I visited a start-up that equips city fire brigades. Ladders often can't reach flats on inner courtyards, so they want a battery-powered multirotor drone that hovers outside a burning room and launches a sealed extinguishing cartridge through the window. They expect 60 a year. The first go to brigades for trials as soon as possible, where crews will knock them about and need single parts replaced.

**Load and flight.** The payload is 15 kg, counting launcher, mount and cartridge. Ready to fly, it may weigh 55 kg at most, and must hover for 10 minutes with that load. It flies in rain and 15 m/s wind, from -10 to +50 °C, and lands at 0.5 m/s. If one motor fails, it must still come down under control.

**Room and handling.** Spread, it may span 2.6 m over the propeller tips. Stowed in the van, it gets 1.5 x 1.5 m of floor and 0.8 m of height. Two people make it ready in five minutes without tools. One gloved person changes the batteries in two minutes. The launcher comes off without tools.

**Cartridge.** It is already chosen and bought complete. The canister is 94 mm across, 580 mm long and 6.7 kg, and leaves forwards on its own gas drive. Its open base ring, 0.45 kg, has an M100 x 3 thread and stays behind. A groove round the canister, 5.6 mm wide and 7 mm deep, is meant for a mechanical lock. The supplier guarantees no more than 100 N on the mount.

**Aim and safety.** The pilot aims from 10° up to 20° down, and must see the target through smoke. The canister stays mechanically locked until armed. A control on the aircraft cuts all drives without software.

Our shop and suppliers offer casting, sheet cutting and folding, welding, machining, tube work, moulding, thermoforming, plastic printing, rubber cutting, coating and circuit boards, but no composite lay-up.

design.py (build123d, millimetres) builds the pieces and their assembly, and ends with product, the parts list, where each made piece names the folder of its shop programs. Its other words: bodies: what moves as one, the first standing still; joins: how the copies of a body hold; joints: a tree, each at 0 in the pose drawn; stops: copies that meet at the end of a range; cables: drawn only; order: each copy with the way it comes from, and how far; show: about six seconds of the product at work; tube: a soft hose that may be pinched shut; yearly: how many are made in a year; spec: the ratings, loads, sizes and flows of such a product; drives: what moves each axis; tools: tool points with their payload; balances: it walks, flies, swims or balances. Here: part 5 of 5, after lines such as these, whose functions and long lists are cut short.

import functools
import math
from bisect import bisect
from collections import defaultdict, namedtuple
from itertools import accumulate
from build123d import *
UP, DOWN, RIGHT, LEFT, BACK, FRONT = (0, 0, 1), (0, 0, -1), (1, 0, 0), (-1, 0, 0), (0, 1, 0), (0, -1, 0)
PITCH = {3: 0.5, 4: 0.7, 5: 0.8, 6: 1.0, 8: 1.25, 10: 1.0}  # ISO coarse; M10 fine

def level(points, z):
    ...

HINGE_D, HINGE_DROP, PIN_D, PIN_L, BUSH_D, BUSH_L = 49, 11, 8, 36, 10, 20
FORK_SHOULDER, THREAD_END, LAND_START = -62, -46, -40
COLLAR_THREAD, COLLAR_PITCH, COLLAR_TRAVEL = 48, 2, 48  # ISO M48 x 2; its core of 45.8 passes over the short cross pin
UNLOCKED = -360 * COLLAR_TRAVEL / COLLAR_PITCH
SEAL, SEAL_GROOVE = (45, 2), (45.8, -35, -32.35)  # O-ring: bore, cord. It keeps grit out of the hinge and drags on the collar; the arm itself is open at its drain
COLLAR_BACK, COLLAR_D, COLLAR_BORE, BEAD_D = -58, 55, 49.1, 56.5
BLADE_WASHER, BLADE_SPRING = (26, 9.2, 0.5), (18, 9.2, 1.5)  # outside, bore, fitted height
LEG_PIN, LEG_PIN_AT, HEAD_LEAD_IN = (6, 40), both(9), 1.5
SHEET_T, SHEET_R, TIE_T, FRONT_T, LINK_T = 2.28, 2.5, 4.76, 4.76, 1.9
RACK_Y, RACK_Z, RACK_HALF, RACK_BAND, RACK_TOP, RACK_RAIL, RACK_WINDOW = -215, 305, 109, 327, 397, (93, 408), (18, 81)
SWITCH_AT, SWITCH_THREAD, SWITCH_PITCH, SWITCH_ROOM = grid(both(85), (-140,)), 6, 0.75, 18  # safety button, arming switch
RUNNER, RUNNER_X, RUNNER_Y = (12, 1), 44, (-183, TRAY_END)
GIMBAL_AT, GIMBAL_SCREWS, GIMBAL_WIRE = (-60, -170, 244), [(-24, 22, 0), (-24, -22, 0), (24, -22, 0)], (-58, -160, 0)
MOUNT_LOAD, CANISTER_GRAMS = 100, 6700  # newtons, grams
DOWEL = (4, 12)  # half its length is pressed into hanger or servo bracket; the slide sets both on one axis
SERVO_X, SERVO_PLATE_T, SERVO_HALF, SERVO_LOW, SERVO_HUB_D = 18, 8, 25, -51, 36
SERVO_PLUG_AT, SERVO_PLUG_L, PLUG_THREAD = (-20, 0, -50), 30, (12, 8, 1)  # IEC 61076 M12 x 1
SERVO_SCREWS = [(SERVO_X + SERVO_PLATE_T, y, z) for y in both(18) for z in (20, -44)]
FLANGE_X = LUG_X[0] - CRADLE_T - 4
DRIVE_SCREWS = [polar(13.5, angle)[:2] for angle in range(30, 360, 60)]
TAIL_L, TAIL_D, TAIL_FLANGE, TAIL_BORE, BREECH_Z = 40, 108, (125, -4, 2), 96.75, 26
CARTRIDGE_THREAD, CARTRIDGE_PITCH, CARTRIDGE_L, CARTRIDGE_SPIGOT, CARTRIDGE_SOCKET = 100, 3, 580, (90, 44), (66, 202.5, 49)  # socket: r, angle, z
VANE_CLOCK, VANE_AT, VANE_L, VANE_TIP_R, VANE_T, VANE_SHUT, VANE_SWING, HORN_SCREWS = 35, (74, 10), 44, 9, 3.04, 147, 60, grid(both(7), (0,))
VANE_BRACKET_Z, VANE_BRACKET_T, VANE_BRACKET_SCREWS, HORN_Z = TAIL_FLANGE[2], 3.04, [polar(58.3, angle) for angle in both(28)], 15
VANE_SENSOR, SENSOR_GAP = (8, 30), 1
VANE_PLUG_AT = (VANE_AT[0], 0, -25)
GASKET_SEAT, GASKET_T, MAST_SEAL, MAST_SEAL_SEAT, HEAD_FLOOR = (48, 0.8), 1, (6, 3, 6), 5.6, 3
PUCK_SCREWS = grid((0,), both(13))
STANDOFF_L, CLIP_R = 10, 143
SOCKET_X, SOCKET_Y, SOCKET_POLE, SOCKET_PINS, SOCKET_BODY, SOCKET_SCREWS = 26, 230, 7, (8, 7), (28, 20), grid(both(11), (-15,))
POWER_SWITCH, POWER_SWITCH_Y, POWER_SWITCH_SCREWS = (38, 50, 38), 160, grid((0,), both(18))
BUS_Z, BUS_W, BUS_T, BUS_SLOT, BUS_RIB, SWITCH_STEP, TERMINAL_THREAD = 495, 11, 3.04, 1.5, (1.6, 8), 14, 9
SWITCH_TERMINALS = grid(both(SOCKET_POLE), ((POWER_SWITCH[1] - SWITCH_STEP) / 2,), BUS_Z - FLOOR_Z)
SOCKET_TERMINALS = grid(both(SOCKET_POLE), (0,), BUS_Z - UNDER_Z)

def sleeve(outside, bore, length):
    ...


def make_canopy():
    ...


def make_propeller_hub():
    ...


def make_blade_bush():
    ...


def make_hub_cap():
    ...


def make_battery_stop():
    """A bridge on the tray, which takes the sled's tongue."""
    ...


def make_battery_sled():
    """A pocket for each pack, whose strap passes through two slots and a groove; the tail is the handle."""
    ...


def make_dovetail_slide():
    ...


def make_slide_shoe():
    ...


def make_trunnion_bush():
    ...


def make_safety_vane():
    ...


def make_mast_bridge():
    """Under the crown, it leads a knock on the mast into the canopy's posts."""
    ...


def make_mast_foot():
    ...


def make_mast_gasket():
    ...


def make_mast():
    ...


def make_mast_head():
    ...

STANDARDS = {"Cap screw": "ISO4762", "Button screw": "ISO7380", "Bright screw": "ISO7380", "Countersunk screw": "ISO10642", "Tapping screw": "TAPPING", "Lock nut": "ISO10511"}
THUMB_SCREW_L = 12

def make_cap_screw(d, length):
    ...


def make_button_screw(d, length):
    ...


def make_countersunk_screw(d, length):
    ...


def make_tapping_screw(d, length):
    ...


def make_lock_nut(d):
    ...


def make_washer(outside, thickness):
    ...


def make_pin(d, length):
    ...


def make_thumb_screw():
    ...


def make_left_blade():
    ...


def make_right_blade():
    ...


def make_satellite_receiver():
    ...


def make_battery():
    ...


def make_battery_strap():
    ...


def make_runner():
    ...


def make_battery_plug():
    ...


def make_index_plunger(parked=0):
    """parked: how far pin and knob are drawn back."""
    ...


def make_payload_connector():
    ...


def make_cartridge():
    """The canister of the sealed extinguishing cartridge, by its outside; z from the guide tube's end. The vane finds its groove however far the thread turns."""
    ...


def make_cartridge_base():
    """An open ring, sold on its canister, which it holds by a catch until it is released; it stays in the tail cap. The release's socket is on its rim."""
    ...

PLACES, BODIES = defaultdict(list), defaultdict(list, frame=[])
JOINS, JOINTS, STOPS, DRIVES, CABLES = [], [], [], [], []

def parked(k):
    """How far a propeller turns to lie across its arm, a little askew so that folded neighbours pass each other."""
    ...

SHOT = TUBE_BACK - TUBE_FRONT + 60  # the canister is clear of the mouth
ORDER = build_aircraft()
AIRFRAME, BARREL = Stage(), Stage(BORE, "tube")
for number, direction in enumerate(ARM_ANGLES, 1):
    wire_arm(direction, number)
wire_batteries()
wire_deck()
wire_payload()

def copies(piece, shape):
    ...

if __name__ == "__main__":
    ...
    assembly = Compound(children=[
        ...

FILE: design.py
        *copies("Payload connector", make_payload_connector()),  # Payload connector
        *copies("Trunnion bush", make_trunnion_bush()),  # Trunnion bush
        *copies("Thick washer M8", make_washer(21, 4)),  # Thick washer M8
        *copies("Loading pin", make_index_plunger(parked=6.5)),  # Loading pin
        *copies("Dowel", make_pin(*DOWEL)),  # Dowel
        *copies("Dovetail slide", make_dovetail_slide()),  # Dovetail slide
        *copies("Slide shoe", make_slide_shoe()),  # Slide shoe
        *copies("Index plunger", make_index_plunger()),  # Index plunger
        *copies("Canopy", make_canopy()),  # Canopy
        *copies("Mast bridge", make_mast_bridge()),  # Mast bridge
        *copies("Mast foot", make_mast_foot()),  # Mast foot
        *copies("Mast", make_mast()),  # Mast
        *copies("Mast head", make_mast_head()),  # Mast head
        *copies("Mast gasket", make_mast_gasket()),  # Mast gasket
        *copies("Mast seal", sleeve(*MAST_SEAL)),  # Mast seal
        *copies("Satellite receiver", make_satellite_receiver()),  # Satellite receiver
        *copies("Battery stop", make_battery_stop()),  # Battery stop
        *copies("Runner", make_runner()),  # Runner
        *copies("Sled pad", sleeve(10, 5.3, RUNNER[1])),  # Sled pad
        *copies("Battery sled", make_battery_sled()),  # Battery sled
        *copies("Battery", make_battery()),  # Battery
        *copies("Battery strap", make_battery_strap()),  # Battery strap
        *copies("Thumb screw", make_thumb_screw()),  # Thumb screw
        *copies("Battery plug", make_battery_plug()),  # Battery plug
        *copies("Propeller hub", make_propeller_hub()),  # Propeller hub
        *copies("Blade bush", make_blade_bush()),  # Blade bush
        *copies("Blade washer", sleeve(*BLADE_WASHER)),  # Blade washer
        *copies("Blade spring", sleeve(*BLADE_SPRING)),  # Blade spring
        *copies("Left blade", make_left_blade()),  # Left blade
        *copies("Hub cap", make_hub_cap()),  # Hub cap
        *copies("Right blade", make_right_blade()),  # Right blade
        *copies("Cartridge", make_cartridge()),  # Cartridge
        *copies("Cartridge base", make_cartridge_base()),  # Cartridge base
        *copies("Safety vane", make_safety_vane()),  # Safety vane
        *copies("Bright screw M4x10", make_button_screw(4, 10)),  # Bright screw M4x10
        *copies("Button screw M3x10", make_button_screw(3, 10)),  # Button screw M3x10
        *copies("Button screw M3x6", make_button_screw(3, 6)),  # Button screw M3x6
        *copies("Button screw M3x8", make_button_screw(3, 8)),  # Button screw M3x8
        *copies("Button screw M4x10", make_button_screw(4, 10)),  # Button screw M4x10
        *copies("Button screw M4x12", make_button_screw(4, 12)),  # Button screw M4x12
        *copies("Button screw M4x14", make_button_screw(4, 14)),  # Button screw M4x14
        *copies("Button screw M4x16", make_button_screw(4, 16)),  # Button screw M4x16
        *copies("Button screw M4x6", make_button_screw(4, 6)),  # Button screw M4x6
        *copies("Button screw M4x8", make_button_screw(4, 8)),  # Button screw M4x8
        *copies("Button screw M5x10", make_button_screw(5, 10)),  # Button screw M5x10
        *copies("Button screw M5x12", make_button_screw(5, 12)),  # Button screw M5x12
        *copies("Button screw M8x60", make_button_screw(8, 60)),  # Button screw M8x60
        *copies("Cap screw M3x6", make_cap_screw(3, 6)),  # Cap screw M3x6
        *copies("Cap screw M3x8", make_cap_screw(3, 8)),  # Cap screw M3x8
        *copies("Cap screw M4x10", make_cap_screw(4, 10)),  # Cap screw M4x10
        *copies("Cap screw M4x12", make_cap_screw(4, 12)),  # Cap screw M4x12
        *copies("Cap screw M4x16", make_cap_screw(4, 16)),  # Cap screw M4x16
        *copies("Cap screw M4x30", make_cap_screw(4, 30)),  # Cap screw M4x30
        *copies("Cap screw M4x40", make_cap_screw(4, 40)),  # Cap screw M4x40
        *copies("Cap screw M4x55", make_cap_screw(4, 55)),  # Cap screw M4x55
        *copies("Cap screw M5x14", make_cap_screw(5, 14)),  # Cap screw M5x14
        *copies("Cap screw M5x20", make_cap_screw(5, 20)),  # Cap screw M5x20
        *copies("Cap screw M5x25", make_cap_screw(5, 25)),  # Cap screw M5x25
        *copies("Cap screw M5x30", make_cap_screw(5, 30)),  # Cap screw M5x30
        *copies("Cap screw M6x25", make_cap_screw(6, 25)),  # Cap screw M6x25
        *copies("Countersunk screw M4x12", make_countersunk_screw(4, 12)),  # Countersunk screw M4x12
        *copies("Countersunk screw M4x16", make_countersunk_screw(4, 16)),  # Countersunk screw M4x16
        *copies("Countersunk screw M5x20", make_countersunk_screw(5, 20)),  # Countersunk screw M5x20
        *copies("Countersunk screw M5x22", make_countersunk_screw(5, 22)),  # Countersunk screw M5x22
        *copies("Countersunk screw M5x25", make_countersunk_screw(5, 25)),  # Countersunk screw M5x25
        *copies("Lock nut M4", make_lock_nut(4)),  # Lock nut M4
        *copies("Lock nut M5", make_lock_nut(5)),  # Lock nut M5
        *copies("Lock nut M8", make_lock_nut(8)),  # Lock nut M8
        *copies("Tapping screw 2.9x13", make_tapping_screw(2.9, 13)),  # Tapping screw 2.9x13
        *copies("Tapping screw 2.9x9.5", make_tapping_screw(2.9, 9.5)),  # Tapping screw 2.9x9.5
    ])


def made(material, finish, *names, **words):
    return {name: {"folder": name.lower().replace(" ", "_"), "material": material, "finish": finish, **words} for name in names}


def unit(what, finish, grams, material="ABS", **words):
    return {"bought": what, "finish": finish, "material": material, "grams": grams, **words}


def tapped(points, way, d, depth, pitch=None, male=False):
    return [{"male": male, "d": d, "pitch": pitch or PITCH[d], "from": list(p), "to": list(Vector(p) + Vector(way) * depth)} for p in points]


AL6061, AL7075, AL5052, STAINLESS = "aluminium 6061-T6", "aluminium 7075-T6", "aluminium 5052-H32", "stainless steel 303"
BLACK, RED, SILVER, NYLON = "#1c1c1e paint", "#d0101e paint", "#a0a09c paint", "#222226 plastic"
GIMBAL = "three-axis gimbal with optical and thermal cameras, direct-drive motors and magnetic encoders, Ethernet video output, 12 V 8 W"
MOTOR = "frameless outrunner motor 8120, 36 slots 42 magnets, 120 rpm/V, 45.6 V 3000 W peak, class H"
# Its motor gives 0.08 N m at 3,000 rpm, and its gears pass 56% of that
TILT_SERVO = "sealed servo actuator 24 V 60 W, 900:1 steel gears, absolute output encoder, 40 N m rated, 70 peak, power-off brake that holds 80"
VANE_SERVO = "sealed standard servo 24 V 6 W, metal gears, with disc horn"
CARTRIDGE = f"sealed recoil-free extinguishing cartridge: a dry-chemical canister with its own cold-gas drive, on an open base ring with catch and release, 24 V 2 A, mount load {MOUNT_LOAD} N at most"
PLUNGER_THREAD = tapped([(0, 0, 0)], DOWN, 10, 5.5, male=True)
SWITCH_BUSH = tapped([(0, 0, -SHEET_T)], UP, SWITCH_THREAD, 5 + SHEET_T, SWITCH_PITCH, True)

PIECES = {
    **made("ASA", "#d80f1c paint", "Canopy", "Lower shell"),
    **made("PA12", NYLON, "Nose panel", "Antenna clamp", "Mast head"),
    **made("PC-ABS", NYLON, "Arm cowl", "Pod cowl", "Pod cover"),
    **made(AL7075, BLACK, "Bottom plate", "Top plate", "Avionics tray", "Side web", "Root block", "Hinge tongue", "Motor plate", "Motor bell", "Propeller hub", "Hub cap",
           "Dovetail rail", "Dovetail slide", "Mast bridge", "Leg tie", "Leg tube"),
    **made(AL7075, BLACK, "Hinge fork", threads=tapped([(FORK_SHOULDER, 0, 0)], RIGHT, COLLAR_THREAD, THREAD_END - FORK_SHOULDER, COLLAR_PITCH, True)),
    **made(AL6061, RED, "Lock collar", threads=tapped([(COLLAR_BACK, 0, 0)], RIGHT, COLLAR_THREAD, THREAD_END - COLLAR_BACK, COLLAR_PITCH)),
    **made(AL6061, BLACK, "Inner tube", "Arm tube", "Motor clamp", "Pod post", "Stator carrier", "Leg bracket", "Leg block", "Leg socket", "Stay clamp", "Skid tee", "Skid", "Rack link",
           "Rack frame", "Belly post", "Battery stop", "Battery sled", "Servo bracket", "Cradle plate", "Clamp ring", "Mouth rim", "Vane bracket", "Mast foot", "Mast"),
    **made(AL6061, BLACK, "Tail cap", threads=tapped([(0, 0, BREECH_Z)], UP, CARTRIDGE_THREAD, TAIL_L - BREECH_Z, CARTRIDGE_PITCH)),
    **made(AL6061, RED, "Frame post", "Canopy post", "Red ring", "Skid clamp", "Hanger", "Side link", "Guide tube"),
    **made("ABS", "#101012 plastic", "Tube liner"),
    **made(AL6061, SILVER, "Rack front", "Rack band"),
    **made(AL6061, "aluminium", "Shaft spacer", "Trunnion spacer", "Trunnion bush"),
    **made(AL5052, BLACK, "Belly plate"),
    **made(AL5052, SILVER, "Battery tray"),
    **made(STAINLESS, "stainless steel", "Motor shaft", "Blade bush", "Trunnion"),
    **made("stainless steel 304", "stainless steel", "Safety vane"),
    **made("rubber EPDM", "black rubber", "Grip band", "Lead bung", "Mast gasket"),
    **made("foam", "#c40e1a plastic", "End seal", "Side seal"),
    **made("acetal (POM)", NYLON, "Slide shoe"),
    **made("copper", "tin", "Bus bar"),
    **made("FR4", "green plastic", "Power board", "Interlock board"),
    "Stator": unit(MOTOR, "copper", 430, "copper"),
    "Magnet ring": unit(MOTOR, "steel", 200, "mild steel S235"),
    **{f"Motor bearing {ring} ring": {"bought": "BEARING 6001"} for ring in ("inner", "outer")},
    **{f"Trunnion bearing {ring} ring": unit("flanged ball bearing F6901-2RS, 12 x 24 x 6", "steel", grams, "bearing steel 100Cr6") for ring, grams in (("inner", 4), ("outer", 8))},
    "E-clip": {"bought": "DIN6799 9"},
    "Wave spring": unit("crest-to-crest wave spring 17.5 x 13, 5.7 free, 50 N at 3.5", "stainless steel", 1, "stainless spring steel 301"),
    "Speed controller": unit("potted sensorless speed controller 12S, 60 V 80 A, with PWM input and bullet sockets", NYLON, 110),
    "Left blade": unit("carbon propeller blade 28 x 9.2 inch, anticlockwise", "#303034 plastic", 75, "PA6-GF30"),
    "Right blade": unit("carbon propeller blade 28 x 9.2 inch, clockwise", "#303034 plastic", 75, "PA6-GF30"),
    "Hinge pin": {"bought": f"ISO2338 {PIN_D}x{PIN_L}"},
    "Leg pin": unit("hardened dowel pin ISO 8734 {} x {}".format(*LEG_PIN), "steel", 8.8, "bearing steel 100Cr6"),
    "Dowel": {"bought": "ISO2338 {}x{}".format(*DOWEL)},
    "Hinge bush": unit(f"polymer plain bush {PIN_D} x {BUSH_D} x {BUSH_L}", "grey plastic", 0.8, "acetal (POM)"),
    "Wire bush": unit("nylon cable bush 12.6 x 15, flanged, with rounded mouths", NYLON, 0.6, "PA6"),
    "Blade washer": unit("PTFE thrust washer 9.2 x 26 x 0.5", "white plastic", 0.5, "PTFE"),
    "Blade spring": unit("pair of disc springs DIN 2093 C 18, 18 x 9.2 x 0.45, in series: 2.1 free, 170 N at 1.5", "stainless steel", 1.3, "stainless spring steel 301"),
    "Short spring pin": unit("slotted spring pin 3/16 x 1 3/4 inch", "blackened steel", 4, "stainless spring steel 301"),
    "Long spring pin": unit("slotted spring pin 3/16 x 1 7/8 inch", "blackened steel", 4.3, "stainless spring steel 301"),
    "Thumb screw": unit("knurled thumb screw DIN 464 M5 x 12 with locking patch", "stainless steel", 17, STAINLESS, threads=tapped([(0, 0, 0)], DOWN, 5, THUMB_SCREW_L, male=True)),
    "Antenna": unit("rod antenna 2.4 and 5.8 GHz with coaxial lead", NYLON, 14),
    "Skid cap": unit("rubber ferrule for 1 5/8 inch tube", "black rubber", 26, "rubber EPDM"),
    "Shell grommet": unit("push-in rubber grommet 8 x 12 x 2", "black rubber", 1, "rubber EPDM"),
    "Plate grommet": unit("push-in rubber grommet 12 x 16 x 2", "black rubber", 1.2, "rubber EPDM"),
    "Mast seal": unit("silicone single-wire seal for a 3 mm lead, 6 x 6", "black rubber", 0.2, "silicone"),
    **dict.fromkeys(("Leg cable tie", "Relief tie"), unit("cable tie 3.6 wide", NYLON, 0.5, "PA6", flexible=True)),
    "Cable clip": unit("self-adhesive stand-off cable clamp, 22 wide", "white plastic", 2, "PA6"),
    "Standoff": unit("hexagon standoff M3 x 10, tapped through", "brass", 1.6, "brass C360", threads=tapped([(0, 0, 0)], UP, 3, STANDOFF_L)),
    "Thick washer M8": unit("heavy washer DIN 7349 8.4 x 21 x 4", "stainless steel", 9, "stainless steel 304"),
    "Large washer M8": unit("large washer ISO 7093 8.4 x 24 x 2", "stainless steel", 6.2, "stainless steel 304"),
    "Flight controller": unit("flight controller with three inertial units and barometer, two 5 V inputs, 3 W, on foam tape", NYLON, 110),
    "Radio": unit("control and video radio 2.4 and 5.8 GHz with Ethernet video input, fan and kill output, two 12 V inputs, 12 W, on foam tape", NYLON, 130),
    "Power converter": unit("DC converter, 60 V at most to 12 V 3 A and 24 V 8 A, on foam tape", NYLON, 140),
    "Bus hub": unit("CAN hub and distribution board in a case, 5 V and 12 V 2 A, on foam tape", NYLON, 35),
    "Rangefinder": unit("laser rangefinder 15 m, 5 V 1 W", NYLON, 35),
    "Satellite receiver": unit("satellite receiver and compass, 5 V 1 W", NYLON, 70, threads=tapped(PUCK_SCREWS, UP, 3, 7)),
    "Safety button": unit("sealed latching stop button, two poles, 60 V 1 A", NYLON, 6, threads=SWITCH_BUSH),
    "Arming switch": unit("sealed locking toggle switch, 28 V 5 A", "chrome", 8, threads=SWITCH_BUSH),
    "Switch nut": {"bought": f"ISO4035 M{SWITCH_THREAD}x{SWITCH_PITCH}"},
    "Sensor nut": {"bought": f"ISO4035 M{VANE_SENSOR[0]}x1"},
    "Collar seal": {"bought": "ORING {}x{}".format(*SEAL)},
    "Battery": unit("lithium polymer pack 12S 45.6 V 22 Ah 25C with protection board, 250 A fuse and thermistor", "#18181a plastic", 5250),
    "Battery strap": unit("hook-and-loop battery strap 25 wide", "black fabric", 16, "fabric"),
    "Runner": unit("self-adhesive nylon slide strip 12 x 1", NYLON, 5, "PA6"),
    "Sled pad": {"bought": "NYLON M5"},
    "Battery socket": unit("keyed panel socket with two shrouded pins and M5 terminals, 300 A 60 V", "yellow plastic", 55, "PA6",
                           threads=tapped(SOCKET_SCREWS, DOWN, 3, 6) + tapped(SOCKET_TERMINALS, DOWN, 5, TERMINAL_THREAD)),
    "Battery plug": unit("keyed right-angle plug with latch and two finger-proof sleeve contacts, 300 A 60 V", NYLON, 45, "PA6"),
    "Power switch": unit("potted solid-state power switch 60 V 300 A with precharge, Hall current sensor, insulated M5 terminals, and supplies of 15 W at 5 V and 24 W at 12 V", BLACK, 190, AL6061,
                         threads=tapped(POWER_SWITCH_SCREWS, UP, 3, 6) + tapped(SWITCH_TERMINALS, DOWN, 5, TERMINAL_THREAD)),
    "Gimbal base": unit(GIMBAL, NYLON, 110, threads=tapped(level(GIMBAL_SCREWS, RACK_Z - GIMBAL_AT[2]), DOWN, 3, 4)),
    "Gimbal pan arm": unit(GIMBAL, NYLON, 90),
    "Gimbal roll yoke": unit(GIMBAL, NYLON, 80),
    "Gimbal camera": unit(GIMBAL, NYLON, 170),
    "Tilt servo": unit(TILT_SERVO, BLACK, 1150, AL6061, threads=tapped([(SERVO_X, y, z) for _, y, z in SERVO_SCREWS], LEFT, 4, 10) + tapped([SERVO_PLUG_AT], UP, *PLUG_THREAD)),
    "Tilt servo hub": unit(TILT_SERVO, SILVER, 90, AL7075, threads=tapped([(FLANGE_X, y, z) for y, z in DRIVE_SCREWS], LEFT, 4, 10)),
    "Vane servo": unit(VANE_SERVO, NYLON, 66, threads=tapped([VANE_PLUG_AT], UP, *PLUG_THREAD)),
    "Vane servo horn": unit(VANE_SERVO, SILVER, 6, AL6061, threads=tapped(level(HORN_SCREWS, HORN_Z), DOWN, 3, 4.9)),
    "Vane sensor": unit("inductive proximity sensor M8 x 1, 24 V 200 mA, normally open", "stainless steel", 14, STAINLESS, threads=tapped([(0, 0, 0)], DOWN, *VANE_SENSOR, 1, True)),
    "Servo plug": unit("sealed keyed plug M12 x 1, 5 poles 60 V 4 A", NYLON, 14, "PA6-GF30", threads=tapped([(0, 0, 0)], DOWN, *PLUG_THREAD, True)),
    "Index plunger": unit("spring index plunger M10 x 1 with 6 mm pin", NYLON, 30, STAINLESS, threads=PLUNGER_THREAD),
    "Loading pin": unit("spring index plunger M10 x 1 with 6 mm pin and rest position", NYLON, 30, STAINLESS, threads=PLUNGER_THREAD),
    "Payload connector": unit("sealed circular plug and flanged socket, 8 poles 28 V 10 A", NYLON, 70, "PA6-GF30"),
    "Cartridge": unit(CARTRIDGE, "#141416 paint", CANISTER_GRAMS, AL6061),
    "Cartridge base": unit(CARTRIDGE, "#141416 paint", 450, AL6061, threads=tapped([(0, 0, BREECH_Z)], UP, CARTRIDGE_THREAD, TAIL_L - BREECH_Z, CARTRIDGE_PITCH, True)),
}
for piece in PLACES:
    kind, _, size = piece.rpartition(" ")
    if kind in STANDARDS:
        PIECES[piece] = {"bought": f"{STANDARDS[kind]} {size}", "finish": "stainless steel" if kind in ("Tapping screw", "Bright screw") or size == "M4x6" else "blackened steel"}


def spin(turns, park=False):
    return {f"rotor {k}": 360 * turns * (1 if k % 2 else -1) + park * parked(k) for k in range(1, 7)}


def each(name, value):
    return {f"{name} {k}": value for k in range(1, 7)}


product = {
    "name": "Fire suppression hexacopter",
    "yearly": 60,
    "pieces": PIECES,
    "bodies": dict(BODIES),
    "joins": JOINS,
    "joints": sorted(JOINTS, key=lambda joint: (joint["on"] != "frame", joint["on"] == "camera roll")),
    "stops": STOPS,
    "drives": DRIVES,
    "tools": [{"on": "Guide tube-1", "at": BARREL.point((0, 0, 0)), "payload_kg": 15}],
    "balances": True,
    "cables": CABLES,
    "order": ORDER,
    "show": [
        {"move": {**spin(0, park=True), **each("collar", UNLOCKED)}, "seconds": 0.6},
        {"move": each("arm", 90), "seconds": 0.9},
        {"move": each("arm", 0), "seconds": 0.9},
        {"move": each("collar", 0), "seconds": 0.4},
        {"move": {**spin(2), "camera pan": 35, "camera tilt": -30, "camera roll": 25}, "seconds": 1, "steady": True},
        {"move": {**spin(5), "camera pan": -3, "camera tilt": -66, "camera roll": -25, "tube": 10}, "seconds": 1, "steady": True},
        {"move": {**spin(9), "camera pan": -38, "camera tilt": -10, "camera roll": 0, "tube": -12}, "seconds": 1.2, "steady": True},
        {"move": {**spin(10), "camera pan": 0, "camera tilt": 10, "vane": VANE_SWING}, "seconds": 0.4, "steady": True},
        {"move": {**spin(12), "canister": SHOT}, "seconds": 0.6, "steady": True},
    ],
    "spec": {"grams": 45000, "volts": 45.6, "watts": 7300, "run_hours": 0.23, "size": [None, None, 779],
             "loads": [{"on": f"Propeller hub-{k}", "newtons": 143, "way": list(UP)} for k in (1, 5)] + [{"on": "Guide tube-1", "newtons": 150, "way": list(DOWN), "at": BARREL.point((0, 0, 0))}]
             + [{"on": "Tail cap-1", "newtons": 2 * MOUNT_LOAD, "way": list(BACK)}, {"on": "Mouth rim-1", "newtons": round(CANISTER_GRAMS * 0.00981), "way": list(DOWN)}, {"joint": "tube", "newton_metres": 45}]
             + [{"on": "Skid tee-1", "newtons": 2000, "way": list(UP)}]},  # full thrust, the payload, a discharge, and a touchdown at 0.5 m/s, which is 8 g
}
